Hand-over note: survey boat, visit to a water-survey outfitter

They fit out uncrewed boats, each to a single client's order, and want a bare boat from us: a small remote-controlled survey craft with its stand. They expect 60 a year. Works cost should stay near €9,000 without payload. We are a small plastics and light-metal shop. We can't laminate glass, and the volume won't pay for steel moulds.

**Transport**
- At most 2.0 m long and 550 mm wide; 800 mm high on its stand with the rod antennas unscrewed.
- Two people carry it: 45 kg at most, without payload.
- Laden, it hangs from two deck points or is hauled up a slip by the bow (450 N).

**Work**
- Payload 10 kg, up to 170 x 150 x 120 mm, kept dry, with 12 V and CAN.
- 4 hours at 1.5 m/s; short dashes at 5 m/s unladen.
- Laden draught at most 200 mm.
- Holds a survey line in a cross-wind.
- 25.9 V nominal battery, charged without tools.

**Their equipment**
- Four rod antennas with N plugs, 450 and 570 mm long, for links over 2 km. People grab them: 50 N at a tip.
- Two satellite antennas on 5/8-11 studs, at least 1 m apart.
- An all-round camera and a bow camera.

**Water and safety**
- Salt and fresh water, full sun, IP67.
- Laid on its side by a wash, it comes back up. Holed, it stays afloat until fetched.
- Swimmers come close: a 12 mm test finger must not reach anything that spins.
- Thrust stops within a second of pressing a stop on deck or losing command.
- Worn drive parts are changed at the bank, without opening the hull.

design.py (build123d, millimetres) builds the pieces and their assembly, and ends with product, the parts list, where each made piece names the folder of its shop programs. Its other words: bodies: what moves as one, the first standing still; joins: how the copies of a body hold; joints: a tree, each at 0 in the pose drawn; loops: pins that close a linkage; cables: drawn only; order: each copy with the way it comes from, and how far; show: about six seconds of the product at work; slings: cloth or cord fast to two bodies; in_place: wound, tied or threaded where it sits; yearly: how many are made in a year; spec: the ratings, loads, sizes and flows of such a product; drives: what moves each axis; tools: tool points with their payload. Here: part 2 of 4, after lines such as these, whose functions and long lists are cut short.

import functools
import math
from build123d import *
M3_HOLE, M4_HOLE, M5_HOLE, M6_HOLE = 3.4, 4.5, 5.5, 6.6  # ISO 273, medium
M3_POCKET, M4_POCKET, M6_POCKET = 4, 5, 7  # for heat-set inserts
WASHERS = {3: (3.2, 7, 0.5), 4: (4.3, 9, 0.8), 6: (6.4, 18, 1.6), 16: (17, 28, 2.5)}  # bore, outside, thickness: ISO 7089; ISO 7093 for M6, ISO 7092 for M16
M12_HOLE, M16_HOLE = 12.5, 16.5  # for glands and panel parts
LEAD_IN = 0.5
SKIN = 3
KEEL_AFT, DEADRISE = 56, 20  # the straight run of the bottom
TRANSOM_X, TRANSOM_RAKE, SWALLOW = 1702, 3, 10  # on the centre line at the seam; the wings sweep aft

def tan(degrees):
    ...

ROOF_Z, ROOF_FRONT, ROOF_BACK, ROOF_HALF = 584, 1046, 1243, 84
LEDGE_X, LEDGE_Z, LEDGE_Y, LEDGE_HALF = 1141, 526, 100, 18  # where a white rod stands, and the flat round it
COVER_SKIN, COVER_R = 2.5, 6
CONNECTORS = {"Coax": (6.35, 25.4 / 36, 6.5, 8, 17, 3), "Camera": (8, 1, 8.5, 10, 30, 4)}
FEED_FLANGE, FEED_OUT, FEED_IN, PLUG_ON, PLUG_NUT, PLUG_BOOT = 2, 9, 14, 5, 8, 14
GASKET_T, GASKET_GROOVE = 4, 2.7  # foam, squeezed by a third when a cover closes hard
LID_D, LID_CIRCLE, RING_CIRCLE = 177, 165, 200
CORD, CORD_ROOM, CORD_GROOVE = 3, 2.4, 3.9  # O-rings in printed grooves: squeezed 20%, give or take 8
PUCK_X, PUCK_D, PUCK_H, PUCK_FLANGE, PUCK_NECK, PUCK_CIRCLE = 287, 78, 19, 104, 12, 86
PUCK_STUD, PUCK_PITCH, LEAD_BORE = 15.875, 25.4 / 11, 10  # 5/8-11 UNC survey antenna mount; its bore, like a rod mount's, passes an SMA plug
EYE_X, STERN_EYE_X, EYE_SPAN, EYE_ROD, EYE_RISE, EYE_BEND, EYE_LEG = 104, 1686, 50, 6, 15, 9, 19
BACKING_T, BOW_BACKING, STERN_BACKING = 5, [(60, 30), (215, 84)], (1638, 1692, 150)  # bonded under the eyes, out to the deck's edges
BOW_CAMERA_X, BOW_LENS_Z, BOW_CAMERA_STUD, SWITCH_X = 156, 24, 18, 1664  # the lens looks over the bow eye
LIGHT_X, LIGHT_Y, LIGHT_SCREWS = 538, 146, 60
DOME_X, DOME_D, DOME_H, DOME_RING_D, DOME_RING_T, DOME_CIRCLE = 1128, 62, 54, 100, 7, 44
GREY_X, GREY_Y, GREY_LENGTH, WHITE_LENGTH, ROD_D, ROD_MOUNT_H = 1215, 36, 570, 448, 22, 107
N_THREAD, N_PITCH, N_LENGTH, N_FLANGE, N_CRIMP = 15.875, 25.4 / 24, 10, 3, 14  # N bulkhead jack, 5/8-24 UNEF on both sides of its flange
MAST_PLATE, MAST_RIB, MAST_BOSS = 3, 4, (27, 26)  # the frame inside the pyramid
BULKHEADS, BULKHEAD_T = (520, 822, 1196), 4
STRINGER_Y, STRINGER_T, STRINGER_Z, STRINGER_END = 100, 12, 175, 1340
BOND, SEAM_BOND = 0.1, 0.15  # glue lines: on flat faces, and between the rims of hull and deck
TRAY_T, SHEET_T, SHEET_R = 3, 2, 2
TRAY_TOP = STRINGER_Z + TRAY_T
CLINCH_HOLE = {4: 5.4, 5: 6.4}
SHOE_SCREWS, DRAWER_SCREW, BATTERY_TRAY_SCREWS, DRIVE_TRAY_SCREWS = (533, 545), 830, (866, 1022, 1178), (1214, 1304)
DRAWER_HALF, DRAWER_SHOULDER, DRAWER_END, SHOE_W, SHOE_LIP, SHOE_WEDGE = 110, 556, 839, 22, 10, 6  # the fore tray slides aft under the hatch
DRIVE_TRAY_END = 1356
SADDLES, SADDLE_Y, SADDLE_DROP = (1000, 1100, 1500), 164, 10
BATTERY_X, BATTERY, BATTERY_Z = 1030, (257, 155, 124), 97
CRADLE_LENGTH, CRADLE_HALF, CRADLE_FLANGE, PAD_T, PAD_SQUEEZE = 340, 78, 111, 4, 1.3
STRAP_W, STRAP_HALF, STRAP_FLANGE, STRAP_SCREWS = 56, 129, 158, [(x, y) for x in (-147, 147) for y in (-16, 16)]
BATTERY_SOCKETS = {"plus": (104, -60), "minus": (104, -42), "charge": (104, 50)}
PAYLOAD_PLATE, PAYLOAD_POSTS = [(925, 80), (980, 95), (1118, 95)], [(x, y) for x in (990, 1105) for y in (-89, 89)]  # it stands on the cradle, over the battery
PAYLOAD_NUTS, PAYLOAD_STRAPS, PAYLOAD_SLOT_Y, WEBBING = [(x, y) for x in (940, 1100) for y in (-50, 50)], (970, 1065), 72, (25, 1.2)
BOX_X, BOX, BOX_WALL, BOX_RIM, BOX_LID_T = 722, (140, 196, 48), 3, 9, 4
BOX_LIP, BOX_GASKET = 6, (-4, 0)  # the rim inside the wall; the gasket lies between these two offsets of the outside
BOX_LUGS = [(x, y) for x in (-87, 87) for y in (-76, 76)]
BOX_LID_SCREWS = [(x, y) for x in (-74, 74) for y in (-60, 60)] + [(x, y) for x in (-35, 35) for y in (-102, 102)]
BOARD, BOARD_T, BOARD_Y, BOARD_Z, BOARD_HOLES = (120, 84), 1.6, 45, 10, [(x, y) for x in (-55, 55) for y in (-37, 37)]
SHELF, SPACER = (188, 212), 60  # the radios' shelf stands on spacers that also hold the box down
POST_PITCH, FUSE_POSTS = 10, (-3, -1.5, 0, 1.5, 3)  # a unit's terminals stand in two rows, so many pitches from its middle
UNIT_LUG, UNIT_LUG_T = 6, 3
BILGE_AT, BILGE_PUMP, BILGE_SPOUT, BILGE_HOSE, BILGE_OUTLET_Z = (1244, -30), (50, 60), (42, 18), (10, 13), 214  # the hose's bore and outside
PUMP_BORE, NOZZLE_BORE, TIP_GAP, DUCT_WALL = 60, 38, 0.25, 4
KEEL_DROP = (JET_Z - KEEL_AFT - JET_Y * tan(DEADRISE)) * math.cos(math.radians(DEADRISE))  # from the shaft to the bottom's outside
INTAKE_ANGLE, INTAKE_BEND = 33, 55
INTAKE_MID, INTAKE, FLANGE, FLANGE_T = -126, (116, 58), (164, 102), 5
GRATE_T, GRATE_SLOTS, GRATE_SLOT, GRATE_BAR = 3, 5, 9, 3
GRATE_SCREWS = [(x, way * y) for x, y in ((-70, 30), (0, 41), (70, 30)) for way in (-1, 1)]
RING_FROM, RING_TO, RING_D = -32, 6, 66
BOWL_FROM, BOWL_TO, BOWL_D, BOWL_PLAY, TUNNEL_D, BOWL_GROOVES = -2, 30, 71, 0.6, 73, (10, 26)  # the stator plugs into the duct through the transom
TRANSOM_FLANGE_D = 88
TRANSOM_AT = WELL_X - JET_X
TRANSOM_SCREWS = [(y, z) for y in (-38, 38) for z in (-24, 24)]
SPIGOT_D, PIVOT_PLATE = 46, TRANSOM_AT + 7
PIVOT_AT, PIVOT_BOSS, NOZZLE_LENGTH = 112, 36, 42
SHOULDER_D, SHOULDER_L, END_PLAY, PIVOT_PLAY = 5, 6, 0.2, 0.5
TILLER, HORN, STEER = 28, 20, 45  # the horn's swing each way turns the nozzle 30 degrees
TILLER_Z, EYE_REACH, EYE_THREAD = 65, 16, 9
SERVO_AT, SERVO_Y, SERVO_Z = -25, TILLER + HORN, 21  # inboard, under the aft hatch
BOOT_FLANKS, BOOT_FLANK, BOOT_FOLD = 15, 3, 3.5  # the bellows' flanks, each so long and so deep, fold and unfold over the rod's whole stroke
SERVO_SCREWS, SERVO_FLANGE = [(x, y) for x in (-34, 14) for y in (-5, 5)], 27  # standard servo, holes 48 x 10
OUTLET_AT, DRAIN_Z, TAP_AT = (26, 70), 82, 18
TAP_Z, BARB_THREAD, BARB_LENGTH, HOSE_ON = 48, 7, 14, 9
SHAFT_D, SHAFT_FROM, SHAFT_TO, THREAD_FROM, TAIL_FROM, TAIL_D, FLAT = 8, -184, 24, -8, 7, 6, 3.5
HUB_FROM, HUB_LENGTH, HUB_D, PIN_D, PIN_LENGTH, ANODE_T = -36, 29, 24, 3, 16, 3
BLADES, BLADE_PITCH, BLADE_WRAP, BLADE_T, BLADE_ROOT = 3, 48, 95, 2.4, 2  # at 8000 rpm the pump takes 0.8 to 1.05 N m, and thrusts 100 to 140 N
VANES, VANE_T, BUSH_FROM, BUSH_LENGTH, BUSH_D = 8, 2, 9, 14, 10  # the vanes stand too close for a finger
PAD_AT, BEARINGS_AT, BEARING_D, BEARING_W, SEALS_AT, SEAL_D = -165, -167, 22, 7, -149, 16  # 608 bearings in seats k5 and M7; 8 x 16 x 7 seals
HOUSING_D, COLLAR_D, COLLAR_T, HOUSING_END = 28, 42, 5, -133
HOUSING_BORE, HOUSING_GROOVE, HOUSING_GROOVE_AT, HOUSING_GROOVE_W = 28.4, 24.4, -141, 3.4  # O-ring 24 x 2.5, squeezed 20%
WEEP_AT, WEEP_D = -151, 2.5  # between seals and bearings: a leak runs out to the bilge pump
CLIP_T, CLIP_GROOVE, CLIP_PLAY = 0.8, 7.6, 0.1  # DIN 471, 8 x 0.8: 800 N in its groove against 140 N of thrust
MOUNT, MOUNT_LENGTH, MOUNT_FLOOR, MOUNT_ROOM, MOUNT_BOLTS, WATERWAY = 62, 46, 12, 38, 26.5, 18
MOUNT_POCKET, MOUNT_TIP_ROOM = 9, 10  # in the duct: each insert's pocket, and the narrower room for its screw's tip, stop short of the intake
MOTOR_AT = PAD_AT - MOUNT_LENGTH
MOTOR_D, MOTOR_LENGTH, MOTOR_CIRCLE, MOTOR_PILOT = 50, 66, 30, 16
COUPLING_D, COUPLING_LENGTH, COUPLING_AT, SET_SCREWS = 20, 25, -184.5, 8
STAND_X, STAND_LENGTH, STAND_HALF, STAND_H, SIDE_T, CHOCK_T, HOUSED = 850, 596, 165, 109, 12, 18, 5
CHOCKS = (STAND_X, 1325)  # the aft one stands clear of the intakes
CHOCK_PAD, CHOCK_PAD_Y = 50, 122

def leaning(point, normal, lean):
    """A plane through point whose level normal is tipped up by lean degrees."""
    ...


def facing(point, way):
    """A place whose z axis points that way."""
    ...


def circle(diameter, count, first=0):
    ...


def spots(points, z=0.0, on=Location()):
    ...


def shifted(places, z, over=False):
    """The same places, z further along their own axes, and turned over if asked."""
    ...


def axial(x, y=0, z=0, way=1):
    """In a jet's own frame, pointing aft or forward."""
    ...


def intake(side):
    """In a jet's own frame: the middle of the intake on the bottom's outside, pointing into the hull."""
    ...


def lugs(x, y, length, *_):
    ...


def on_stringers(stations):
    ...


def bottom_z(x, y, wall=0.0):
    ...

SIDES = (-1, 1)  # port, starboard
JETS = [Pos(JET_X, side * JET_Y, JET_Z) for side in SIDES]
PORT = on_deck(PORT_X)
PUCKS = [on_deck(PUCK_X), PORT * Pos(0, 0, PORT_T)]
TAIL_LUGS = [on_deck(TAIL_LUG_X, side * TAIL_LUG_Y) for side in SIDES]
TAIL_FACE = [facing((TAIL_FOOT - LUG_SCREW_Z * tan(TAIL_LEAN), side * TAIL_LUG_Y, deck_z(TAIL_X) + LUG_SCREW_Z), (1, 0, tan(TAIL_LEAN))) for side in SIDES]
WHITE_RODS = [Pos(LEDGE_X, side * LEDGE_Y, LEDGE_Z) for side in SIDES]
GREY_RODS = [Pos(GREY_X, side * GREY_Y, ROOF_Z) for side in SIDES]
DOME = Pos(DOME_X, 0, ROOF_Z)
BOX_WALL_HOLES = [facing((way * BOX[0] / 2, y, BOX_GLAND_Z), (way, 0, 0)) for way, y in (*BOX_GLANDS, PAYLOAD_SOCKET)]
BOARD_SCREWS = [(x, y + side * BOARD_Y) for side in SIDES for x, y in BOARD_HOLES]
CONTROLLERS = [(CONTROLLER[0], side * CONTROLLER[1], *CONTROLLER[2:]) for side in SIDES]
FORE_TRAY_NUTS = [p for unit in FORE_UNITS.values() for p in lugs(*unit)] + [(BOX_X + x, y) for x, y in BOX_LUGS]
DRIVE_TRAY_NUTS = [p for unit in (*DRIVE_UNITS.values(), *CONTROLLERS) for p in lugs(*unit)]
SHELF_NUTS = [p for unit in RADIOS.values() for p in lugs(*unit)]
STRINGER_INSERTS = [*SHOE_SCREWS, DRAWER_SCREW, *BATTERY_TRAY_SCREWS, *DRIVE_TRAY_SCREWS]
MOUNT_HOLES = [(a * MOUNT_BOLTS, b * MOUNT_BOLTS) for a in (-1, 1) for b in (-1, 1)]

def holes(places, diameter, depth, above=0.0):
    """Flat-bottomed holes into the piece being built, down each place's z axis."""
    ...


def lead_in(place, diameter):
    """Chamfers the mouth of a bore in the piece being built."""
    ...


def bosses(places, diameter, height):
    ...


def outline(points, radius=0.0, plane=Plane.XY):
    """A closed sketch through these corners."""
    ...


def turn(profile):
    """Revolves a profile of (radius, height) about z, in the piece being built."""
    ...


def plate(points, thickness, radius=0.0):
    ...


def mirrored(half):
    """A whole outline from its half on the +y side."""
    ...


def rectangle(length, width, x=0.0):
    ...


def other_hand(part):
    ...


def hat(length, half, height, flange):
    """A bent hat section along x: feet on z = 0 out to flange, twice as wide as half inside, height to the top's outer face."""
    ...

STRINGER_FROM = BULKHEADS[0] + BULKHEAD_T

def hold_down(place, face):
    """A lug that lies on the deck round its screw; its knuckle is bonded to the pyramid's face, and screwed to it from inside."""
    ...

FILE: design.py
def make_tail_lug():
    return hold_down(TAIL_LUGS[0], TAIL_FACE[0])


def make_deck_pad():  # spreads a lug's pull under the deck; blind, so that no water gets in
    length, width, depth = 92, 36, 17
    with BuildPart() as pad:
        extrude(outline(rectangle(length, width), 10), 3, dir=(0, 0, -1))
        extrude(outline([(x * length / 2, -z) for x, z in ((-0.95, 1), (-0.95, 5), (-0.2, depth), (0.2, depth), (0.95, 5), (0.95, 1))], plane=Plane.XZ), 4, both=True)
        bosses([Pos(0, 0, -depth)], 16, depth)
        holes([Location()], M6_POCKET, depth - 3)
    return pad.part


DECK_BOSS, BOSS_THREAD, BOSS_DRILL = (18, 15), 9, 12.5


def make_deck_boss():  # blind, and bonded under the deck, so that a side light is changed from outside
    diameter, height = DECK_BOSS
    with BuildPart() as boss:
        turn([(0, -height), (diameter / 2 - 1, -height), (diameter / 2, 1 - height), (diameter / 2, 0), (2, 0), (2, -BOSS_THREAD), (1.65, -BOSS_THREAD), (1.65, 1 - BOSS_DRILL), (0, -BOSS_DRILL)])
    return boss.part


# ================================================================ deck fittings and antenna mounts
def make_deck_eye():
    half = EYE_SPAN / 2
    with BuildPart() as eye:
        with BuildLine(Plane.XZ):
            FilletPolyline((-half, -EYE_LEG), (-half, EYE_RISE), (half, EYE_RISE), (half, -EYE_LEG), radius=EYE_BEND)
        with BuildSketch(Plane((-half, 0, -EYE_LEG))):
            Circle(EYE_ROD / 2)
        sweep()
    return eye.part


PUCK_BASE = [(LEAD_BORE / 2, 0), (PUCK_FLANGE / 2, 0), (PUCK_FLANGE / 2, 2), (PUCK_FLANGE / 2 - 1, 3), (32, 3), (29, 6), (29, PUCK_NECK), (6.45, PUCK_NECK), (6.45, PUCK_NECK + 4),
             (PUCK_STUD / 2, PUCK_NECK + 4), (PUCK_STUD / 2, PUCK_NECK + 11.5), (PUCK_STUD / 2 - 1.5, PUCK_NECK + 13), (LEAD_BORE / 2, PUCK_NECK + 13)]


def make_puck_base():
    with BuildPart() as base:
        turn(PUCK_BASE)
        holes(spots(circle(PUCK_CIRCLE, 4, 45), 3), M4_HOLE, 3)
    return base.part


ROD_STUD, STUD_THREAD, ROD_BORE, ROD_SOCKET, ROD_GROOVES = 41, 16, LEAD_BORE, 12, (14, 24, 50)
STUD_D, STUD_TIP, FOOT_D, FOOT_H, SHANK_D, GROOVE_D, GROOVE_W, SOCKET_DRILL = 16, 14.6, 26, 3, 23, 21, 2, 15
EDGE_BREAK = 0.3  # on the grooves and the foot, which a hand meets


def make_rod_mount():
    top, floor = ROD_MOUNT_H, ROD_MOUNT_H - ROD_SOCKET
    bore, stud, tip, foot, shank, groove, drill = (d / 2 for d in (ROD_BORE, STUD_D, STUD_TIP, FOOT_D, SHANK_D, GROOVE_D, SOCKET_DRILL))
    with BuildPart() as mount:
        turn([(bore, -ROD_STUD), (tip, -ROD_STUD), (stud, stud - tip - ROD_STUD), (stud, 0), (foot - EDGE_BREAK, 0), (foot, EDGE_BREAK), (foot, FOOT_H), (shank, FOOT_H + foot - shank),
              (shank, top - 0.5), (shank - 0.5, top), (N_THREAD / 2, top), (N_THREAD / 2, floor), (drill, floor), (drill, floor - 4), (bore, floor - 4)])
        for z in ROD_GROOVES:
            revolve(outline([(groove, z), (foot, z), (foot, z + GROOVE_W), (groove, z + GROOVE_W)], plane=Plane.XZ), Axis.Z, mode=Mode.SUBTRACT)
        rims = mount.edges().filter_by(GeomType.CIRCLE).filter_by(lambda edge: math.isclose(edge.radius, shank))
        chamfer(rims.filter_by_position(Axis.Z, ROD_GROOVES[0], ROD_GROOVES[-1] + GROOVE_W), EDGE_BREAK)
    return mount.part


DOME_RING = [(8, 0), (DOME_RING_D / 2, 0), (DOME_RING_D / 2, DOME_RING_T - 3), (DOME_RING_D / 2 - 3, DOME_RING_T), (8, DOME_RING_T)]


def make_dome_ring():
    with BuildPart() as ring:
        turn(DOME_RING)
        holes(spots(circle(DOME_CIRCLE, 3), DOME_RING_T), M4_HOLE, DOME_RING_T)
    return ring.part


MAST_DROP = COVER_SKIN + BOND


def make_mast_frame():  # bonded under roof and ledges; it takes 50 N at the tip of each rod
    diameter, depth = MAST_BOSS
    roof, ledge, front, back = ROOF_Z - MAST_DROP, LEDGE_Z - MAST_DROP, ROOF_FRONT + 8, GREY_X + 20
    sockets = shifted(WHITE_RODS + GREY_RODS, -MAST_DROP)
    gusset = [(front, roof), (GREY_X, roof), (GREY_X, roof - depth), (GREY_X - 20, roof - depth), (LEDGE_X + 12, ledge - depth), (LEDGE_X - 12, ledge - depth), (front, roof - 12)]
    with BuildPart() as frame:
        extrude(outline(mirrored([(front, 62), (back, 54)]), 8, Plane.XY.offset(roof)), MAST_PLATE, dir=(0, 0, -1))
        for side in SIDES:
            extrude(outline(gusset, plane=Plane.XZ.offset(side * GREY_Y)), MAST_RIB / 2, both=True)
            with Locations((LEDGE_X, side * (GREY_Y + LEDGE_Y) / 2, ledge - depth / 2)):
                Box(20, LEDGE_Y - GREY_Y, depth)
        for x, foot in ((LEDGE_X, ledge - depth), (GREY_X, roof - depth)):
            with Locations((x, 0, (foot + roof) / 2)):
                Box(MAST_RIB, 2 * GREY_Y, roof - foot)
        bosses(shifted(sockets, 0, over=True), diameter, depth)
        holes(sockets, M16_HOLE, depth)
        holes([facing((LEDGE_X + MAST_RIB, 0, ledge + 16), (1, 0, 0))], 34, 2 * MAST_RIB)
        holes([DOME * Pos(0, 0, -MAST_DROP)], M16_HOLE, MAST_PLATE)
        holes(spots(circle(DOME_CIRCLE, 3), -MAST_DROP, DOME), M4_HOLE, MAST_PLATE)
    return frame.part


# ================================================================ trays and control box
def make_fore_tray():
    """A drawer: its nose runs between the shoes, its shoulders wedge under their lips, and two thumb screws in slots lock it."""
    nose = STRINGER_Y - SHOE_W / 2 - 0.5
    with BuildPart() as tray:
        plate(mirrored([(STRINGER_FROM + 4, nose - 4), (DRAWER_SHOULDER - 10, nose), (DRAWER_SHOULDER, nose), (DRAWER_SHOULDER, DRAWER_HALF), (DRAWER_END, DRAWER_HALF)]), TRAY_T, 1.5)
        with BuildSketch():
            with Locations(*on_stringers([DRAWER_SCREW])):
                SlotCenterToCenter(5, M4_HOLE)
        extrude(amount=TRAY_T, mode=Mode.SUBTRACT)
        holes(spots(FORE_TRAY_NUTS, TRAY_T), CLINCH_HOLE[4], TRAY_T)
        extrude(outline(rectangle(120, 130, BOX_X), 20), TRAY_T, dir=(0, 0, 1), mode=Mode.SUBTRACT)
    return tray.part


SHOE_T = 8


def make_tray_shoe():
    start, root, tip = STRINGER_FROM + 2, DRAWER_SHOULDER - 3, DRAWER_SHOULDER + SHOE_LIP
    wedge = lambda x: (x, TRAY_T + (x - DRAWER_SHOULDER) * tan(SHOE_WEDGE))
    with BuildPart() as shoe:
        extrude(outline([(start, 0), (root, 0), wedge(root), wedge(tip - 2), (tip, SHOE_T - 2), (tip, SHOE_T), (start, SHOE_T)], plane=Plane.XZ), SHOE_W / 2, both=True)
        holes(spots([(x, 0) for x in SHOE_SCREWS], SHOE_T), M4_HOLE, SHOE_T)
    return shoe.part


def make_drive_tray():
    with BuildPart() as tray:
        plate(mirrored([(BULKHEADS[2] + BULKHEAD_T + 4, CRADLE_FLANGE), (DRIVE_TRAY_END, CRADLE_FLANGE)]), TRAY_T, 6)
        holes(spots(on_stringers(DRIVE_TRAY_SCREWS), TRAY_T), M4_HOLE, TRAY_T)
        holes(spots(DRIVE_TRAY_NUTS, TRAY_T), CLINCH_HOLE[4], TRAY_T)
    return tray.part


CRADLE_X = BATTERY_TRAY_SCREWS[1]
CRADLE_H = STRINGER_Z + 2 * SHEET_T - BATTERY_Z
CRADLE_HOLES = on_stringers([x - CRADLE_X for x in BATTERY_TRAY_SCREWS])
CRADLE_NUTS = [(BATTERY_X - CRADLE_X + x, y) for x, y in STRAP_SCREWS]
CRADLE_POSTS = [(x - CRADLE_X, y) for x, y in PAYLOAD_POSTS]
CRADLE_DRAINS, CRADLE_DRAIN_D = [(x, 0) for x in (-78, 8, 94)], 64
STRAP_H = BATTERY[2] + PAD_T - PAD_SQUEEZE + SHEET_T
STRAP_HOLES = [(y, x) for x, y in STRAP_SCREWS]


def make_battery_cradle():
    """Drawn feet down; it hangs between the stringers the other way up."""
    with BuildPart() as cradle:
        hat(CRADLE_LENGTH, CRADLE_HALF, CRADLE_H, CRADLE_FLANGE)
        holes(spots(CRADLE_HOLES, SHEET_T), M4_HOLE, SHEET_T)
        holes(spots(CRADLE_POSTS, SHEET_T), CLINCH_HOLE[5], SHEET_T)
        holes(spots(CRADLE_DRAINS, CRADLE_H), CRADLE_DRAIN_D, SHEET_T)
        holes(spots(CRADLE_NUTS, CRADLE_H), CLINCH_HOLE[5], SHEET_T)
    return cradle.part


def make_battery_strap():
    with BuildPart() as strap:
        hat(STRAP_W, STRAP_HALF, STRAP_H, STRAP_FLANGE)
        holes(spots(STRAP_HOLES, SHEET_T), M5_HOLE, SHEET_T)
    return strap.part


def make_battery_pad():
    with BuildPart() as pad:
        plate(rectangle(BATTERY[0] - 20, STRAP_W - 4), PAD_T, 3)
    return pad.part


def make_payload_plate():
    """A payload is screwed to its four nuts, or strapped down through its slots."""
    with BuildPart() as carrier:
        plate(mirrored(PAYLOAD_PLATE), TRAY_T, 6)
        holes(spots(PAYLOAD_POSTS, TRAY_T), M5_HOLE, TRAY_T)
        holes(spots(PAYLOAD_NUTS, TRAY_T), CLINCH_HOLE[5], TRAY_T)
        with BuildSketch():
            with Locations(*[(x, side * (PAYLOAD_SLOT_Y + 2.5)) for x in PAYLOAD_STRAPS for side in SIDES]):
                SlotCenterToCenter(WEBBING[0] + 1, 5)
        extrude(amount=TRAY_T, mode=Mode.SUBTRACT)
    return carrier.part


def make_radio_shelf():
    with BuildPart() as shelf:
        plate(rectangle(*SHELF), SHEET_T, 6)
        holes(spots(BOX_LUGS, SHEET_T), M4_HOLE, SHEET_T)
        holes(spots(SHELF_NUTS, SHEET_T), CLINCH_HOLE[4], SHEET_T)
    return shelf.part


def box_line(outward):
    return rectangle(BOX[0] + 2 * outward, BOX[1] + 2 * outward)


def box_band(inner, outer):
    with BuildSketch() as band:
        add(outline(box_line(outer), 8 + outer))
        add(outline(box_line(inner), 8 + inner), mode=Mode.SUBTRACT)
    return band.sketch


def make_control_box():
    """The lid closes hard on the rim, and the gasket lies in a groove inside its screws."""
    height, (inner, outer) = BOX[2], BOX_GASKET
    with BuildPart() as box:
        plate(box_line(0), height, 8)
        bosses(spots(BOX_LID_SCREWS, height - 11), 10, 10)
        for y in {y for _, y in BOX_LUGS}:
            with BuildSketch():
                with Locations((0, y)):
                    SlotCenterToCenter(2 * BOX_LUGS[-1][0], 14)
            extrude(amount=UNIT_LUG_T)
        extrude(outline(box_line(-BOX_WALL), 5, Plane.XY.offset(BOX_WALL)), height, dir=(0, 0, 1), mode=Mode.SUBTRACT)
        extrude(Pos(0, 0, height) * box_band(-BOX_LIP, BOX_RIM), 5, dir=(0, 0, -1))
        extrude(Pos(0, 0, height) * box_band(inner - 0.5, outer + 0.5), GASKET_GROOVE, dir=(0, 0, -1), mode=Mode.SUBTRACT)
        bosses(spots(BOARD_SCREWS), 8, BOARD_Z)
        holes(spots(BOARD_SCREWS, BOARD_Z), M3_POCKET, 8)
        holes(spots(BOX_LID_SCREWS, height), M3_POCKET, 8.5)
        holes(spots(BOX_LUGS, UNIT_LUG_T), M4_HOLE, UNIT_LUG_T)
        holes(BOX_WALL_HOLES, M16_HOLE, BOX_WALL)
    return box.part


def make_box_gasket():
    with BuildPart() as gasket:
        extrude(box_band(*BOX_GASKET), GASKET_T, dir=(0, 0, 1))
    return gasket.part


def make_box_lid():
    with BuildPart() as lid:
        plate(box_line(BOX_RIM), BOX_LID_T, 8 + BOX_RIM)
        holes(spots(BOX_LID_SCREWS, BOX_LID_T), M3_HOLE, BOX_LID_T)
    return lid.part


def bare_board():
    with BuildPart() as board:
        plate(rectangle(*BOARD), BOARD_T)
        holes(spots(BOARD_HOLES, BOARD_T), 3.2, BOARD_T)
    return board.part


def make_power_board():
    return bare_board()


def make_control_board():
    return bare_board()


# ================================================================ waterjet
def intake_tube(side, diameter):
    """Runs forward from the pump and curves down through the bottom."""
    with BuildPart() as tube:
        with BuildLine(Plane.XZ):
            corner = RING_FROM - INTAKE_BEND * tan(INTAKE_ANGLE / 2)
            FilletPolyline((RING_FROM + 1, 0), (corner, 0), (corner - 140, -140 * tan(INTAKE_ANGLE)), radius=INTAKE_BEND)
        with BuildSketch(Plane.YZ.offset(RING_FROM + 1)):
            Circle(diameter / 2)
        sweep()
    return Rot(side * DEADRISE, 0, 0) * tube.part


def transom_flange(start, end):
    """The round flange on either side of the transom, with its four lugs."""
    with BuildSketch(Plane.YZ.offset(start)) as flange:
        Circle(TRANSOM_FLANGE_D / 2)
        with Locations(*TRANSOM_SCREWS):
            Circle(7.5)
    extrude(flange.sketch, end - start)


def well_wall(outward):
    """In a jet's own frame: the plane so far outside the well's front wall."""
    return leaning((TRANSOM_AT, 0, 0), (1, 0, 0), -TRANSOM_RAKE).offset(outward)


INSERT_AT = TRANSOM_AT - 5
COOLING_TAP = Pos(TAP_AT, 0, TAP_Z)


def duct(side):
    """One passage from the bottom to the transom, bonded to both; all that wears is drawn out of its two ends."""
    sole = intake(side) * Pos(0, 0, SKIN + BOND)
    posts, seat = [SERVO_AT + x + way for x, way in ((SERVO_SCREWS[0][0], -1), (SERVO_SCREWS[-1][0], 1))], SERVO_Z + SERVO_FLANGE
    inward = lambda points: [(-side * y, z) for y, z in points]
    heeled, neck, mouth = Rot(side * DEADRISE, 0, 0), HOUSING_D / 2 + 5, HOUSING_BORE / 2
    ring, bowl, tunnel = (RING_D + BOWL_PLAY) / 2, (BOWL_D + BOWL_PLAY) / 2, TUNNEL_D / 2
    with BuildPart() as body:
        add(intake_tube(side, PUMP_BORE + 2 * DUCT_WALL))
        split(bisect_by=Plane(sole).offset(1), keep=Keep.TOP)
        extrude(outline(rectangle(*FLANGE), 20, Plane(sole)), FLANGE_T, dir=Plane(sole).z_dir)
        bosses(spots(GRATE_SCREWS, on=sole), 13, 12)
        revolve(outline([(RING_FROM - 6, 0), (RING_FROM - 6, ring + 3.5), (BOWL_FROM - 10, ring + 3.5), (BOWL_FROM - 5, tunnel + 3), (TRANSOM_AT, tunnel + 3), (TRANSOM_AT, 0)]), Axis.X)
        transom_flange(TRANSOM_AT - 10, TRANSOM_AT)
        bosses([axial(INSERT_AT - 13, y, z) for y, z in TRANSOM_SCREWS], 13, 10)
        split(bisect_by=well_wall(-SKIN - BOND), keep=Keep.BOTTOM)
        bosses(shifted([COOLING_TAP], 0, over=True), 15, 14)
        bosses([axial(PAD_AT)], HOUSING_D + 10, 85)
        extrude(outline(rectangle(MOUNT + 2, MOUNT + 2), 5, Plane.YZ.offset(PAD_AT)), 13, dir=(1, 0, 0))
        # a pedestal from the sole carries the bearings and the overhung motor
        extrude(heeled * outline([(y, z) for z, y in mirrored([(0, neck - 1), (SKIN + 2 - KEEL_DROP, PUMP_BORE / 2 + 1)])], plane=Plane.YZ.offset(PAD_AT + 1)), 78, dir=(1, 0, 0))
        # a wall beside the servo, with an arm under each of its lugs
        near, far = SERVO_Y - 10.5, SERVO_Y + 10
        extrude(outline(inward([(12, 0), (28, 0), (near, 22), (near, seat), (near - 6, seat), (12, 18)]), plane=Plane.YZ.offset(posts[0] - 4.5)), posts[1] - posts[0] + 9, dir=(1, 0, 0))
        for x in posts:
            extrude(outline(inward([(near - 1, seat), (far, seat), (far, seat - 12), (near + 5, seat - 14), (near - 1, 24)]), plane=Plane.YZ.offset(x)), 4.5, both=True)
        add(intake_tube(side, PUMP_BORE), mode=Mode.SUBTRACT)
        revolve(outline([(RING_FROM - 1, 0), (RING_FROM - 1, ring), (BOWL_FROM - 4, ring), (BOWL_FROM - 1, bowl), (BOWL_TO + 2, bowl), (BOWL_TO + 6, tunnel), (TRANSOM_AT, tunnel), (TRANSOM_AT, 0)]), Axis.X, mode=Mode.SUBTRACT)
        holes([axial(PAD_AT, way=-1)], HOUSING_BORE, HOUSING_END - PAD_AT + 0.5)
        holes([axial(PAD_AT, way=-1)], PIN_LENGTH + 2, 90)  # passes the drive pin, which is pressed in on the bench
        revolve(outline([(WEEP_AT - 4, mouth - 0.5), (WEEP_AT, mouth + 1.5), (WEEP_AT + 4, mouth - 0.5)]), Axis.X, mode=Mode.SUBTRACT)
        holes([heeled * Rot(way * 60, 0, 0) * Pos(WEEP_AT + 1, 0, 0) for way in (-1, 1)], 3, 40)
        for deeper in (0, LEAD_IN):
            lead_in(axial(PAD_AT + deeper, way=-1), HOUSING_BORE + 1 - 2 * deeper)
        holes(shifted(spots(GRATE_SCREWS, on=sole), 0, over=True), M4_POCKET, 10)
        holes([axial(INSERT_AT, y, z) for y, z in TRANSOM_SCREWS], M4_POCKET, 10, above=5)
        for diameter, depth in ((M4_POCKET, MOUNT_POCKET), (M4_HOLE, MOUNT_TIP_ROOM)):
            holes([axial(PAD_AT, y, z, -1) for y, z in MOUNT_HOLES], diameter, depth)
        holes(spots(SERVO_SCREWS, seat, Pos(SERVO_AT, -side * SERVO_Y, 0)), M3_POCKET, 9)
        holes([COOLING_TAP], M6_POCKET, 9.5)
        holes([COOLING_TAP], 3, TAP_Z - bowl + 1)
    return body.part


def make_port_duct():
    return duct(-1)


def make_starboard_duct():
    return other_hand(duct(-1))


def make_stator():
    """Straightens the swirl, narrows to the jet, and carries the steering nozzle between two ears.

    Wear ring and tail bush are bonded into it on one mandrel, so that the tip gap doesn't depend on the printed sizes.
    Cooling water passes from its bore into the channel between the two O-rings."""
    bore, jet, hub, band, spout = PUMP_BORE / 2, NOZZLE_BORE / 2, HUB_D / 2, BOWL_D / 2, SPIGOT_D / 2
    low, high = PIVOT_BOSS + PIVOT_PLAY, PIVOT_BOSS + SHOULDER_L - PIVOT_PLAY
    root, socket = (BOWL_D + BOWL_PLAY) / 2 - CORD_ROOM, (RING_D + BOWL_PLAY) / 2
    groove = lambda x, floor: [(x - CORD_GROOVE / 2, band), (x - CORD_GROOVE / 2, floor), (x + CORD_GROOVE / 2, floor), (x + CORD_GROOVE / 2, band)]
    with BuildPart() as stator:
        transom_flange(TRANSOM_AT - 4, PIVOT_PLATE)
        split(bisect_by=well_wall(0), keep=Keep.TOP)
        revolve(outline([(BOWL_FROM, 0), (BOWL_FROM, band), *groove(BOWL_GROOVES[0], root), *groove(TAP_AT, band - 2), *groove(BOWL_GROOVES[1], root), (BOWL_TO, band), (BOWL_TO + 3, bore - 0.5),
                         (68, spout), (PIVOT_PLATE + 2, spout), (PIVOT_AT, jet + 2), (PIVOT_AT, 0)]), Axis.X)
        for z in (low, -high):
            with BuildSketch(Plane.XY.offset(z)):
                with BuildLine():
                    Polyline((PIVOT_AT, 7), (PIVOT_PLATE, 14), (PIVOT_PLATE, -14), (PIVOT_AT, -7))
                    ThreePointArc((PIVOT_AT, -7), (PIVOT_AT + 7, 0), (PIVOT_AT, 7))
                make_face()
            extrude(amount=high - low, dir=(0, 0, 1))
        revolve(outline([(BOWL_FROM, 0), (BOWL_FROM, socket), (RING_TO, socket), (RING_TO, bore), (14, bore), (68, jet), (PIVOT_AT, jet), (PIVOT_AT, 0)]), Axis.X, mode=Mode.SUBTRACT)
        revolve(outline([(BUSH_FROM, 0), (BUSH_FROM, hub), (26, hub), (62, 1.5), (62, 0)]), Axis.X)
        vane = outline([(10, hub - 3), (48, 4), (48, 24.8), (14, bore + 1.5), (10, bore + 1.5)])
        for k in range(VANES):
            extrude(Rot(360 * (k + 0.5) / VANES, 0, 0) * Pos(36, 0, 0) * Rot(0, 8, 0) * Pos(-36, 0, 0) * vane, VANE_T / 2, both=True)
        holes([axial(BUSH_FROM, way=-1)], BUSH_D + BOWL_PLAY, BUSH_LENGTH)
        lead_in(axial(BUSH_FROM, way=-1), BUSH_D + BOWL_PLAY)
        holes([axial(BUSH_FROM, way=-1)], TAIL_D + 1.5, BUSH_LENGTH + 4)
        holes([Pos(TAP_AT, 0, band)], 3, band - bore + 3)
        holes([Pos(PIVOT_AT, 0, high), Pos(PIVOT_AT, 0, -low)], SHOULDER_D + 0.4, high - low)
        holes([axial(PIVOT_PLATE, y, z) for y, z in TRANSOM_SCREWS], M4_HOLE, 12)
    return stator.part


def make_steering_nozzle():
    """A yoke over the upper pivot is its tiller; the pushrod takes the inboard one of its two pockets."""
    mouth, jet, arch = NOZZLE_BORE / 2 + 7, NOZZLE_BORE / 2 + 1, PIVOT_BOSS + SHOULDER_L + 8
    with BuildPart() as nozzle:
        extrude(outline([(0, 5), (24, 5), (24, 14), (10, arch), (10, TILLER_Z), (-7, TILLER_Z), (-7, arch), (0, 30)], plane=Plane.XZ), TILLER + 6, both=True)
        extrude(outline([(y, z) for z, y in mirrored([(5, 22), (24, TILLER + 3), (arch, TILLER + 6), (TILLER_Z, TILLER + 6)])], plane=Plane.YZ), 30, both=True, mode=Mode.INTERSECT)
        extrude(outline([(y, z) for z, y in mirrored([(0, 19), (arch, 19)])], 4, Plane.YZ), 30, both=True, mode=Mode.SUBTRACT)
        holes([Pos(0, 0, TILLER_Z)], 10, TILLER_Z - arch)
        revolve(outline([(0, 0), (0, mouth + 3.5), (12, mouth + 2.5), (NOZZLE_LENGTH, jet + 2.5), (NOZZLE_LENGTH, 0)]), Axis.X)
        bosses([Pos(0, 0, -PIVOT_BOSS)], 14, 2 * PIVOT_BOSS)
        revolve(outline([(-10, 0), (-10, mouth + 2), (0, mouth), (12, mouth - 0.7), (NOZZLE_LENGTH, jet), (NOZZLE_LENGTH, 0)]), Axis.X, mode=Mode.SUBTRACT)
        holes([Pos(0, 0, PIVOT_BOSS), Rot(180, 0, 0) * Pos(0, 0, PIVOT_BOSS), *spots(circle(2 * TILLER, 2, 90), TILLER_Z)], M4_POCKET, 7.5)
    return nozzle.part


def make_grate():
    with BuildPart() as grate:
        plate(rectangle(*FLANGE), GRATE_T, 20)
        with BuildSketch():
            for k in range(GRATE_SLOTS):
                y = (k - GRATE_SLOTS // 2) * (GRATE_SLOT + GRATE_BAR)
                with Locations((0, y)):
                    SlotOverall(INTAKE[0] - 4 - 8 * (k - GRATE_SLOTS // 2) ** 2, GRATE_SLOT)
        extrude(amount=GRATE_T, mode=Mode.SUBTRACT)
        holes(spots(GRATE_SCREWS, GRATE_T), M4_HOLE, GRATE_T)
    return grate.part


RING_LENGTH = RING_TO - RING_FROM


def make_wear_ring():
    inner, outer = PUMP_BORE / 2, RING_D / 2
    with BuildPart() as ring:
        turn([(inner, 0), (outer - 0.5, 0), (outer, 0.5), (outer, RING_LENGTH - 0.5), (outer - 0.5, RING_LENGTH), (inner, RING_LENGTH)])
    return ring.part


BLADE_RISE = BLADE_PITCH * BLADE_WRAP / 360
BLADE_START = (HUB_LENGTH - BLADE_RISE) / 2
IMPELLER_D = PUMP_BORE - 2 * TIP_GAP

def make_impeller():
    """Three helical blades, filleted into the hub; both faces have a slot for the drive pin, so that it works either way round."""
    root, tip, half, tall = HUB_D / 2 - 0.05, IMPELLER_D / 2, BLADE_T / 2, BLADE_ROOT * 1.22
    with BuildSketch(Plane.XZ) as section:
        with Locations((0, BLADE_START)):
            Polygon((root - 1, -half - tall), (root + BLADE_ROOT, -half - tall), (root + BLADE_ROOT, -half), (tip, -half), (tip, half), (root + BLADE_ROOT, half), (root + BLADE_ROOT, half + tall), (root - 1, half + tall), align=None)
            with Locations(*[(root + BLADE_ROOT, way * (half + tall)) for way in (-1, 1)]):
                Ellipse(BLADE_ROOT, tall, mode=Mode.SUBTRACT)
    blade = Solid.sweep(section.sketch.face(), Edge.make_helix(BLADE_PITCH, BLADE_RISE, tip, center=(0, 0, BLADE_START)), is_frenet=True)
    with BuildPart() as impeller:
        bosses([Rot(0, 0, -12)], HUB_D, HUB_LENGTH)
        with PolarLocations(0, BLADES):
            add(blade)
        holes([Pos(0, 0, HUB_LENGTH)], SHAFT_D + 0.02, HUB_LENGTH)
        for face in (Rot(180, 0, 0), Pos(0, 0, HUB_LENGTH)):
            lead_in(face, SHAFT_D + 0.02)
            with Locations(face):
                Box(HUB_D + 2, PIN_D + 0.1, 2 * PIN_D, mode=Mode.SUBTRACT)
    return impeller.part


CLIPS_AT = (BEARINGS_AT - CLIP_T, BEARINGS_AT + 2 * BEARING_W)
CLIP_GROOVES = (CLIPS_AT[0] - CLIP_PLAY, CLIPS_AT[1])
PIN_AT = HUB_FROM + PIN_D / 2
FLAT_LENGTH = 12


def make_impeller_shaft():
    """Lies along z, at the jet's own lengths."""
    r, tail, groove = SHAFT_D / 2, TAIL_D / 2, CLIP_GROOVE / 2
    grooves = [p for z in CLIP_GROOVES for p in ((r, z), (groove, z), (groove, z + CLIP_T + CLIP_PLAY), (r, z + CLIP_T + CLIP_PLAY))]
    with BuildPart() as shaft:
        turn([(0, SHAFT_FROM), (r - 0.5, SHAFT_FROM), (r, SHAFT_FROM + 0.5), *grooves, (r, TAIL_FROM - 1), (tail, TAIL_FROM), (tail, SHAFT_TO - 0.5), (tail - 0.5, SHAFT_TO), (0, SHAFT_TO)])
        with Locations((0, FLAT, SHAFT_FROM)):
            Box(SHAFT_D, 2, FLAT_LENGTH, align=(Align.CENTER, Align.MIN, Align.MIN), mode=Mode.SUBTRACT)
        holes([facing((r, 0, PIN_AT), (1, 0, 0))], PIN_D, SHAFT_D)
    return shaft.part


def make_tail_bush():
    inner, outer = TAIL_D / 2 + 0.05, BUSH_D / 2
    with BuildPart() as bush:
        turn([(inner, LEAD_IN), (inner + LEAD_IN, 0), (outer, 0), (outer, BUSH_LENGTH - LEAD_IN), (outer - LEAD_IN, BUSH_LENGTH), (inner, BUSH_LENGTH)])
    return bush.part


HOUSING_FROM = PAD_AT - COLLAR_T
CIRCLIP_T, CIRCLIP_GROOVE = 1, 23  # DIN 472, 22 x 1
WEEP_HOLES = [facing((x, y, WEEP_AT), (x, y, 0)) for x, y in circle(HOUSING_D, 4, 45)]


def make_bearing_housing():
    """A cartridge that the motor mount holds in the duct: two bearings against a shoulder, and behind them two lip seals; at the jet's own lengths along z."""
    seat, seal, shoulder, floor = BEARING_D / 2, SEAL_D / 2, BEARINGS_AT + 2 * BEARING_W, SEALS_AT + 2 * BEARING_W
    groove = [(d / 2, HOUSING_GROOVE_AT + way * HOUSING_GROOVE_W / 2) for d, way in ((HOUSING_D, -1), (HOUSING_GROOVE, -1), (HOUSING_GROOVE, 1), (HOUSING_D, 1))]
    with BuildPart() as housing:
        turn([(seat + 0.3, HOUSING_FROM), (COLLAR_D / 2 - 0.5, HOUSING_FROM), (COLLAR_D / 2, HOUSING_FROM + 0.5), (COLLAR_D / 2, PAD_AT), (HOUSING_D / 2, PAD_AT), *groove, (HOUSING_D / 2, HOUSING_END - 1), (HOUSING_D / 2 - 1, HOUSING_END),
              (5, HOUSING_END), (5, floor), (seal, floor), (seal, shoulder + 0.5), (seal + 0.5, shoulder), (seat, shoulder), (seat, BEARINGS_AT),
              (CIRCLIP_GROOVE / 2, BEARINGS_AT), (CIRCLIP_GROOVE / 2, BEARINGS_AT - CIRCLIP_T - 0.1), (seat, BEARINGS_AT - CIRCLIP_T - 0.1), (seat, HOUSING_FROM + 0.3)])
        holes(WEEP_HOLES, WEEP_D, HOUSING_D / 2)
    return housing.part


BARB_HOLES = [facing((way * WATERWAY, MOUNT / 2, MOUNT_FLOOR / 2), (0, 1, 0)) for way in (-1, 1)]
PLUG_HOLE = facing((MOUNT / 2, -WATERWAY, MOUNT_FLOOR / 2), (1, 0, 0))
WINDOW, WINDOW_D = facing((0, MOUNT / 2, COUPLING_AT - MOTOR_AT - 3), (0, 1, 0)), 20
LONG_HOLE, WATER_DEPTH, WATER_TAP = 4.8, MOUNT / 2 + WATERWAY + 0.5, BARB_THREAD + 2


def make_motor_mount():
    """Centres the motor on the bearing housing; cooling water runs round three sides of the motor's face, and meets no other metal in it."""
    with BuildPart() as mount:
        plate(rectangle(MOUNT, MOUNT), MOUNT_LENGTH, 4)
        holes([Pos(0, 0, MOUNT_LENGTH)], MOUNT_ROOM, MOUNT_LENGTH - MOUNT_FLOOR)
        holes([Pos(0, 0, MOUNT_LENGTH)], COLLAR_D + 0.04, COLLAR_T)
        holes([Pos(0, 0, MOUNT_FLOOR)], MOTOR_PILOT + 0.04, MOUNT_FLOOR)
        holes(spots(circle(MOTOR_CIRCLE, 4, 45), MOUNT_FLOOR), M4_HOLE, MOUNT_FLOOR)
        holes(spots(MOUNT_HOLES, MOUNT_LENGTH), LONG_HOLE, MOUNT_LENGTH)
        lead_in(Pos(0, 0, MOUNT_LENGTH), COLLAR_D + 0.04)
        lead_in(Rot(180, 0, 0), MOTOR_PILOT + 0.04)
        holes([WINDOW], WINDOW_D, MOUNT / 2)
        holes([*BARB_HOLES, PLUG_HOLE], 5, WATER_DEPTH)
        holes([*BARB_HOLES, PLUG_HOLE], 6, WATER_TAP)
    return mount.part


PUSHROD = PIVOT_AT - SERVO_AT - 2 * (EYE_REACH - EYE_THREAD)


def make_pushrod():
    with BuildPart() as rod:
        turn([(0, 0), (1.5, 0), (2, 0.5), (2, PUSHROD - 0.5), (1.5, PUSHROD), (0, PUSHROD)])
    return rod.part


# ================================================================ stand
CHOCK_HALF = STAND_HALF - SIDE_T + HOUSED


def chock_z(x, y):
    """The chock's top edge, a squeezed pad under the bottom."""
    return min(bottom_z(x + t, y) for t in (0, CHOCK_T)) - (PAD_T - PAD_SQUEEZE) * math.hypot(1, bottom_z(x, 1) - bottom_z(x, 0))


def chock(x):
    half = [(0, CHOCK_HALF), (chock_z(x, CHOCK_HALF - 10), CHOCK_HALF), (chock_z(x, CHOCK_HALF - 10), CHOCK_HALF - 10), (chock_z(x, 0), 0)]
    with BuildPart() as board:
        plate([(y, z) for z, y in mirrored(half)], CHOCK_T)
        fillet(board.edges().filter_by(Axis.Z).filter_by(lambda e: abs(e.center().X) < 1), 12)
    return board.part


def make_fore_chock():
    return chock(CHOCKS[0])


def make_aft_chock():
    return chock(CHOCKS[1])


HOUSINGS = [x - STAND_X + CHOCK_T / 2 for x in CHOCKS]


def make_stand_side():
    """Rebated for the fore chock and housed for the aft one; symmetric about its middle line, so that it serves either side."""
    with BuildPart() as board:
        plate(rectangle(STAND_LENGTH, STAND_H, STAND_LENGTH / 2), SIDE_T)
        with Locations(*[(x, 0, SIDE_T) for x in HOUSINGS]):
            Box(CHOCK_T + 2 * BOND, STAND_H + 2, 2 * HOUSED, mode=Mode.SUBTRACT)
    return board.part


def make_chock_pad():
    with BuildPart() as pad:
        plate(rectangle(CHOCK_T - 2, CHOCK_PAD), PAD_T, 2)
    return pad.part


# ================================================================ bought parts, to their catalogue sizes
def solid_of(profile):
    with BuildPart() as part:
        turn(profile)
    return part.part


def hexagon(across, height, z=0.0, mode=Mode.ADD):
    with BuildSketch(Plane.XY.offset(z)) as sketch:
        RegularPolygon(across / 2, 6, major_radius=False)
    extrude(sketch.sketch, height, mode=mode)


def shank(d, length):
    return [(0, -length), (0.39 * d, -length), (d / 2, 0.12 * d - length), (d / 2, 0)]


@functools.cache
def cap_screw(d, length):  # ISO 4762
    head, key = {3: (5.5, 2.5), 4: (7, 3), 5: (8.5, 4), 6: (10, 5)}[d]
    with BuildPart() as screw:
        turn([*shank(d, length), (head / 2, 0), (head / 2, 0.9 * d), (0.45 * head, d), (0, d)])
        hexagon(key, d, 0.45 * d, Mode.SUBTRACT)
    return screw.part


@functools.cache
def button_screw(d, length):  # ISO 7380
    head, key = {3: (5.7, 2), 4: (7.6, 2.5), 6: (10.5, 4)}[d]
    with BuildPart() as screw:
        turn([*shank(d, length), (head / 2, 0), (head / 2, 0.08 * d), (0.45 * head, 0.22 * d), (0.21 * head, 0.55 * d), (0, 0.55 * d)])
        hexagon(key, d, 0.22 * d, Mode.SUBTRACT)
    return screw.part


@functools.cache
def set_screw(d, length):  # ISO 4026
    with BuildPart() as screw:
        turn([*shank(d, length), (0, 0)])
        hexagon(d / 2, 3, -2.3, Mode.SUBTRACT)
    return screw.part


@functools.cache
def shoulder_screw():
    with BuildPart() as screw:
        turn([(0, -SHOULDER_L - 6), (2, -SHOULDER_L - 6), (2, -SHOULDER_L), (SHOULDER_D / 2, -SHOULDER_L), (SHOULDER_D / 2, 0), (4.5, 0), (4.5, 3.5), (0, 3.5)])
        hexagon(2.5, 3, 1.5, Mode.SUBTRACT)
    return screw.part


@functools.cache
def nut(d, across, height, collar=0.0):
    with BuildPart() as part:
        hexagon(across, height)
        if collar:
            bosses([Pos(0, 0, height)], 0.9 * across, collar)
        holes([Pos(0, 0, height + collar)], d, height + collar)
    return part.part


@functools.cache
def ring(inner, outer, start, end):
    return solid_of([(inner / 2, start), (outer / 2, start), (outer / 2, end), (inner / 2, end)])


def insert(d, length):
    return ring(d, d + 1, -length, 0)


def washer(d):
    bore, outside, thickness = WASHERS[d]
    return ring(bore, outside, 0, thickness)


@functools.cache
def hex_spacer(d):
    with BuildPart() as spacer:
        turn([*shank(d, 8), (0, 0)])
        hexagon(d + 3, SPACER)
        holes([Pos(0, 0, SPACER)], d, 10)
    return spacer.part


@functools.cache
def thumb_screw():  # DIN 464
    return solid_of([*shank(4, 12), (4, 0), (4, 6), (8, 6), (8, 9.5), (0, 9.5)])


@functools.cache
def webbing_strap():
    """Drawn tight round the empty payload plate, with its buckle on top."""
    width, thickness = WEBBING
    with BuildPart() as strap:
        with BuildSketch(Plane.YZ):
            with Locations((0, TRAY_T / 2)):
                RectangleRounded(2 * (PAYLOAD_SLOT_Y + thickness), TRAY_T + 2 * thickness, thickness)
                Rectangle(2 * PAYLOAD_SLOT_Y, TRAY_T, mode=Mode.SUBTRACT)
        extrude(amount=width / 2, both=True)
        extrude(outline(rectangle(width + 6, 36), 3, Plane.XY.offset(TRAY_T + thickness / 2)), 10, dir=(0, 0, 1))
    return strap.part


@functools.cache
def cable_saddle():
    with BuildPart() as saddle:
        plate(rectangle(20, 14), 2, 2)
        bosses([axial(-3, 0, SADDLE_DROP)], 2 * SADDLE_DROP - 2, 6)
        holes([axial(3, 0, SADDLE_DROP)], 2 * SADDLE_DROP - 5, 6)
    return saddle.part


@functools.cache
def adapter(kind):
    """A socket at each end, and a flange that seals on the outside of the wall."""
    d, _, _, across, *_ = CONNECTORS[kind]
    with BuildPart() as body:
        bosses([Pos(0, 0, -FEED_IN)], d, FEED_IN + FEED_OUT)
        hexagon(across + 2, FEED_FLANGE)
    return body.part


@functools.cache
def lead_plug(kind, angled=False):
    """Its coupling nut begins at z = 0; an angled one leads off toward -x."""
    d, _, _, across, length, cable = CONNECTORS[kind]
    with BuildPart() as body:
        hexagon(across, PLUG_NUT)
        bosses([Pos(0, 0, PLUG_NUT)], across - 1, across if angled else length - PLUG_NUT)
        if angled:
            bosses([axial(0, 0, PLUG_NUT + across / 2, -1)], cable + 2, PLUG_BOOT)
        holes([Rot(180, 0, 0)], d, PLUG_ON)
    return body.part


@functools.cache
def antenna_jack():
    """Screws into a rod mount from above, with its lead crimped on below."""
    with BuildPart() as jack:
        bosses([Pos(0, 0, -N_LENGTH)], N_THREAD, 2 * N_LENGTH + N_FLANGE)
        hexagon(21, N_FLANGE)
        bosses([Pos(0, 0, -N_LENGTH - N_CRIMP)], 7, N_CRIMP)
    return jack.part


COUPLING_TAPS = [facing((0, COUPLING_D / 2, way * SET_SCREWS), (0, 1, 0)) for way in (-1, 1)]


@functools.cache
def jaw_coupling():
    """Two hubs and their spider, drawn as one."""
    half, inner, outer = COUPLING_LENGTH / 2, SHAFT_D / 2 + 0.01, COUPLING_D / 2
    spider = [(outer, -4), (outer - 0.5, -4), (outer - 0.5, 4), (outer, 4)]
    with BuildPart() as coupling:
        turn([(inner, -half), (outer - 0.5, -half), (outer, 0.5 - half), *spider, (outer, half - 0.5), (outer - 0.5, half), (inner, half)])
        for end in (Location(), Rot(180, 0, 0)):
            lead_in(end * Pos(0, 0, half), 2 * inner)
        holes(COUPLING_TAPS, 4, outer)
    return coupling.part


def spigot(bore, start, end):
    """The outside of a barbed spigot for a hose of this bore, from its root to its mouth."""
    way, r = math.copysign(1, end - start), bore / 2
    return [(r + 0.2, start), (r + 0.2, end - 4 * way), (r + 0.7, end - 4 * way), (r + 0.1, end)]


def bilge_pump():
    """It stands on its strainer; the spout points along x."""
    (diameter, height), (reach, rise) = BILGE_PUMP, BILGE_SPOUT
    with BuildPart() as pump:
        turn([(0, 0), (diameter / 2, 0), (diameter / 2, height / 2), (diameter / 2 - 4, height / 2 + 4), (diameter / 2 - 4, height - 3), (diameter / 2 - 7, height), (0, height)])
        holes([facing((x, y, 5), (x, y, 0)) for x, y in circle(diameter, 12, 15)], 6, 4, above=1)
        add(solid_of([(0, 0), *spigot(BILGE_HOSE[0], 0, reach), (0, reach)]).moved(axial(0, 0, rise)))
    return pump.part


@functools.cache
def clinch_nut(d):
    neck, body = CLINCH_HOLE[d] / 2, {4: 7.9, 5: 8.7}[d] / 2
    return solid_of([(d / 2, -0.9), (neck, -0.9), (neck, 0), (body, 0), (body, 2), (d / 2, 2)])


@functools.cache
def blanking_plug(d):
    return solid_of([(0, 0), (d / 2 - 1.5, 0), (d / 2 - 1.5, -6), (d / 2 - 0.5, -6), (d / 2 + 0.3, -5), (d / 2 + 0.3, 0), (d / 2 + 2, 0), (d / 2 + 2, 1.5), (0, 1.5)])


@functools.cache
def o_ring(bore, cord):
    return Solid.make_torus((bore + cord) / 2, cord / 2)


@functools.cache
def open_ring(inner, outer, thickness, gap):
    with BuildPart() as clip:
        add(ring(inner, outer, 0, thickness))
        Box(outer, gap, 3 * thickness, align=(Align.MIN, Align.CENTER, Align.CENTER), mode=Mode.SUBTRACT)
    return clip.part


@functools.cache
def lip_seal():
    return solid_of([(4, 0), (8, 0), (8, BEARING_W), (6.8, BEARING_W), (6.8, 2), (5.4, 2), (5.4, 6), (4, 6)])


@functools.cache
def gland(d):
    across, height, bore = {12: (15, 22, 6.5), 16: (19, 25, 10)}[d]
    with BuildPart() as part:
        turn([(0, -8), (d / 2, -8), (d / 2, 0), (0.47 * d, 5.5), (0.555 * across, 5.5), (0.555 * across, height - 5), (0.48 * d, height), (0, height)])
        hexagon(across, 3.5)
        holes([Pos(0, 0, height)], bore, height + 8)
    return part.part


@functools.cache
def panel_part(thread, length, head, height, hose=0.0, barb=0.0):
    """A headed fitting that passes through a wall and takes a nut behind it."""
    bore = max(hose - 1, 0)
    tail = [(bore / 2, -length - barb), *spigot(hose, -length, -length - barb)[::-1]] if hose else [(0, -length)]
    return solid_of([*tail, (thread / 2, -length), (thread / 2, 0), (head / 2, 0), (head / 2, 0.6 * height), (head / 2 - 0.4 * height, height), (bore / 2, height)])


@functools.cache
def hose_barb():
    with BuildPart() as barb:
        turn([(0, -BARB_THREAD), (3, -BARB_THREAD), (3, 0), *spigot(4, 4, BARB_LENGTH), (0, BARB_LENGTH)])
        hexagon(8, 4)
        holes([Pos(0, 0, BARB_LENGTH)], 3, BARB_LENGTH + BARB_THREAD)
    return barb.part


@functools.cache
def motor_stator():
    """Its mounting face lies on z = 0."""
    with BuildPart() as stator:
        turn([(4.1, 2), (MOTOR_PILOT / 2, 2), (MOTOR_PILOT / 2, 0), (MOTOR_D / 2 - 2, 0), (MOTOR_D / 2, -2), (MOTOR_D / 2, -12), (20.5, -12), (20.5, 8 - MOTOR_LENGTH), (4.1, 8 - MOTOR_LENGTH)])
        holes(spots(circle(MOTOR_CIRCLE, 4, 45)), 4, 10)
    return stator.part


@functools.cache
def motor_rotor():
    end = SHAFT_FROM - 1 - MOTOR_AT
    with BuildPart() as rotor:
        turn([(0, end), (4, end), (4, 6 - MOTOR_LENGTH), (21, 6 - MOTOR_LENGTH), (21, -13), (MOTOR_D / 2, -13), (MOTOR_D / 2, 4 - MOTOR_LENGTH), (MOTOR_D / 2 - 4, -MOTOR_LENGTH), (0, -MOTOR_LENGTH)])
        holes(spots(circle(28, 6), 6 - MOTOR_LENGTH), 8, 6)
        with Locations((0, FLAT, end)):
            Box(SHAFT_D, 2, FLAT_LENGTH, align=(Align.CENTER, Align.MIN, Align.MAX), mode=Mode.SUBTRACT)
    return rotor.part


@functools.cache
def servo_case():
    with BuildPart() as case:
        plate(rectangle(40, 20, -10), 37, 1.5)
        extrude(outline(rectangle(54, 19, -10), 1.5, Plane.XY.offset(SERVO_FLANGE)), 2.5, dir=(0, 0, 1))
        holes(spots(SERVO_SCREWS, SERVO_FLANGE + 2.5), 3.6, 2.5)
        holes([Pos(0, 0, 37)], 6.1, 8)
    return case.part


@functools.cache
def servo_horn():
    top = TILLER_Z - SERVO_Z
    with BuildPart() as horn:
        bosses([Pos(0, 0, 29)], 6, top - 29)
        bosses([Pos(0, 0, top - 6.5)], 14, 6.5)
        with BuildSketch(Plane.XY.offset(top - 6)):
            SlotCenterPoint((0, HORN / 2), (0, HORN), 9)
        extrude(amount=6)
        holes([Pos(0, HORN, top)], 4, 6)
    return horn.part


@functools.cache
def rod_eye():
    """Its shank points along x."""
    with BuildPart() as eye:
        Cylinder(5, SHOULDER_L - 2 * END_PLAY)
        Box(EYE_REACH, 7, SHOULDER_L - 2 * END_PLAY, align=(Align.MIN, Align.CENTER, Align.CENTER))
        Hole(SHOULDER_D / 2 + 0.05)
        holes([axial(EYE_REACH)], 4, EYE_THREAD + 1.5)
    return eye.part


@functools.cache
def rod_boot():
    """A grommet in the transom and a bellows inside it, whose cuff a clamp ring holds on the rod."""
    folds = [(8.5 - BOOT_FOLD * (k % 2), -5 - BOOT_FLANK * k) for k in range(1, BOOT_FLANKS + 1)]
    cuff = [(r, folds[-1][1] - BOOT_FLANK - z) for r, z in ((3.2, 0), (3.2, 2), (4.2, 2), (4.2, 5), (3.2, 5), (3.2, 6), (1.8, 6), (1.8, -0.4))]
    return solid_of([(5.5, 1.5), (8.5, 1.5), (8.5, 0), (6.5, 0), (6.5, -SKIN), (8.5, -SKIN), (8.5, -5), *folds, *cuff, *((r - 1, z) for r, z in folds[::-1]), (5.5, -5)])


@functools.cache
def cased_unit(length, width, height, tubes=False, posts=(-1, 1)):
    """A sealed unit on two lugs."""
    with BuildPart() as unit:
        plate(rectangle(length, width), height, 4)
        chamfer(unit.faces().sort_by(Axis.Z)[-1].edges(), 1.5)
        plate(rectangle(length + 4 * UNIT_LUG, 14), UNIT_LUG_T, 4)
        holes(spots(lugs(0, 0, length), UNIT_LUG_T), M4_HOLE, UNIT_LUG_T)
        for way in (-1, 1):
            bosses([Pos(way * (length / 2 - 10), k * POST_PITCH, height) for k in posts], 8, 5)  # terminals
            if tubes:
                add(solid_of([(0, 0), *spigot(4, 0, 10), (0, 10)]).moved(Pos(way * 14, 0, height)))  # cooling water
    return unit.part


def battery():
    with BuildPart() as pack:
        plate(rectangle(*BATTERY[:2]), BATTERY[2], 6)
        chamfer(pack.faces().filter_by(Axis.Z).edges(), 3)
        bosses(spots(BATTERY_SOCKETS.values(), BATTERY[2]), 14, 10)
        handle = [(-60, -1), (-35, 12), (35, 12), (60, -1), (56, -1), (34.5, 10), (-34.5, 10), (-56, -1)]  # webbing, lying slack
        for side in SIDES:
            extrude(outline([(x, BATTERY[2] + z) for x, z in handle], plane=Plane.XZ.offset(side * 53)), WEBBING[0] / 2, both=True)
    return pack.part


@functools.cache
def rod_antenna(length):
    r, cap = ROD_D / 2, ROD_D / 2 + 2
    return solid_of([(0, N_LENGTH), (N_THREAD / 2, N_LENGTH), (N_THREAD / 2, 0), (r + 1, 0), (r + 1, 14), (r, 14), (r, length - 23), (cap, length - 23), (cap, length - 2), (cap - 2, length), (0, length)])


@functools.cache
def puck():
    with BuildPart() as radome:
        bosses([Location()], PUCK_D, PUCK_H)
        fillet(radome.edges().group_by(Axis.Z)[-1], 6)
        chamfer(radome.edges().group_by(Axis.Z)[0], 2)
        holes([Rot(180, 0, 0)], PUCK_STUD, 14)
    return radome.part


def dome_camera():
    with BuildPart() as camera:
        bosses([Location()], DOME_D, DOME_H)
        fillet(camera.edges().group_by(Axis.Z)[-1], DOME_D / 2 - 0.5)
        holes(shifted(spots(circle(DOME_CIRCLE, 3)), 0, over=True), 4, 11)
    return camera.part


def bow_camera():
    with BuildPart() as camera:
        turn([(0, -BOW_CAMERA_STUD), (6, -BOW_CAMERA_STUD), (6, 0), (14, 0), (14, BOW_LENS_Z + 8), (0, BOW_LENS_Z + 8)])
        fillet(camera.edges().group_by(Axis.Z)[-1], 8)
        bosses([axial(0, 0, BOW_LENS_Z, -1)], 14, 17)
        holes([axial(-17, 0, BOW_LENS_Z, -1)], 10, 1.5)
    return camera.part


@functools.cache
def side_light():
    with BuildPart() as light:
        plate(mirrored([(-LIGHT_SCREWS / 2 - 10, 5), (0, 13), (LIGHT_SCREWS / 2 + 10, 5)]), 4, 4)
        with BuildSketch(Plane.XZ):
            with Locations((0, 13)):
                Circle(16)
        extrude(amount=11, both=True)
        split(bisect_by=Plane.XY, keep=Keep.TOP)
        holes(spots(circle(LIGHT_SCREWS, 2), 4), M4_HOLE, 4)
    return light.part


@functools.cache
def hand_knob():
    with BuildPart() as knob:
        turn([*shank(6, 25), (7, 0), (7, 4), (14, 6), (14, 11), (12, 13), (0, 13)])
        holes(spots(circle(34, 6), 13), 10, 10)
    return knob.part


# ================================================================ places of the copies
def in_jets(*places):
    return [jet * place for jet in JETS for place in places]


def across(x, z=0.0):
    """For a flat piece that stands across the hull, with its front face at x."""
    return facing((x, 0, z), (1, 0, 0))


def unit_at(unit, z, x=0):
    return Pos(x + unit[0], unit[1], z)


def chock_pads(x):
    lean = math.degrees(math.atan(bottom_z(x, 1) - bottom_z(x, 0)))
    return [Pos(x + CHOCK_T / 2, side * (CHOCK_PAD_Y - 4), chock_z(x, CHOCK_PAD_Y - 4)) * Rot(side * lean, 0, 0) for side in SIDES]


SHELF_Z = TRAY_TOP + UNIT_LUG_T + SPACER
SHELF_TOP = SHELF_Z + SHEET_T
PAYLOAD_Z = STRINGER_Z + SHEET_T + SPACER
SERVO = Pos(SERVO_AT, SERVO_Y, SERVO_Z)
MOTOR = axial(MOTOR_AT)
PIVOTS = [Pos(PIVOT_AT, 0, 0) * Rot(turned, 0, 0) * Pos(0, 0, PIVOT_BOSS) for turned in (0, 180)]
TILLER_PIN, HORN_PIN = Pos(PIVOT_AT, TILLER, TILLER_Z), Pos(SERVO_AT, TILLER, TILLER_Z)
ROD_MOUNTS = WHITE_RODS + GREY_RODS
PUCK_HOLES = [hole for place in PUCKS for hole in spots(circle(PUCK_CIRCLE, 4, 45), on=place)]
RING_HOLES = spots(circle(RING_CIRCLE, 6, 30), on=PORT)
UNDER_BACKING = -SKIN - BOND - BACKING_T
CONTROLLER_TUBES = [Pos(unit[0] + way * 14, unit[1], TRAY_TOP + unit[4]) for unit in CONTROLLERS for way in (-1, 1)]
AT = {
    "Stringer insert": spots(on_stringers(STRINGER_INSERTS), STRINGER_Z),
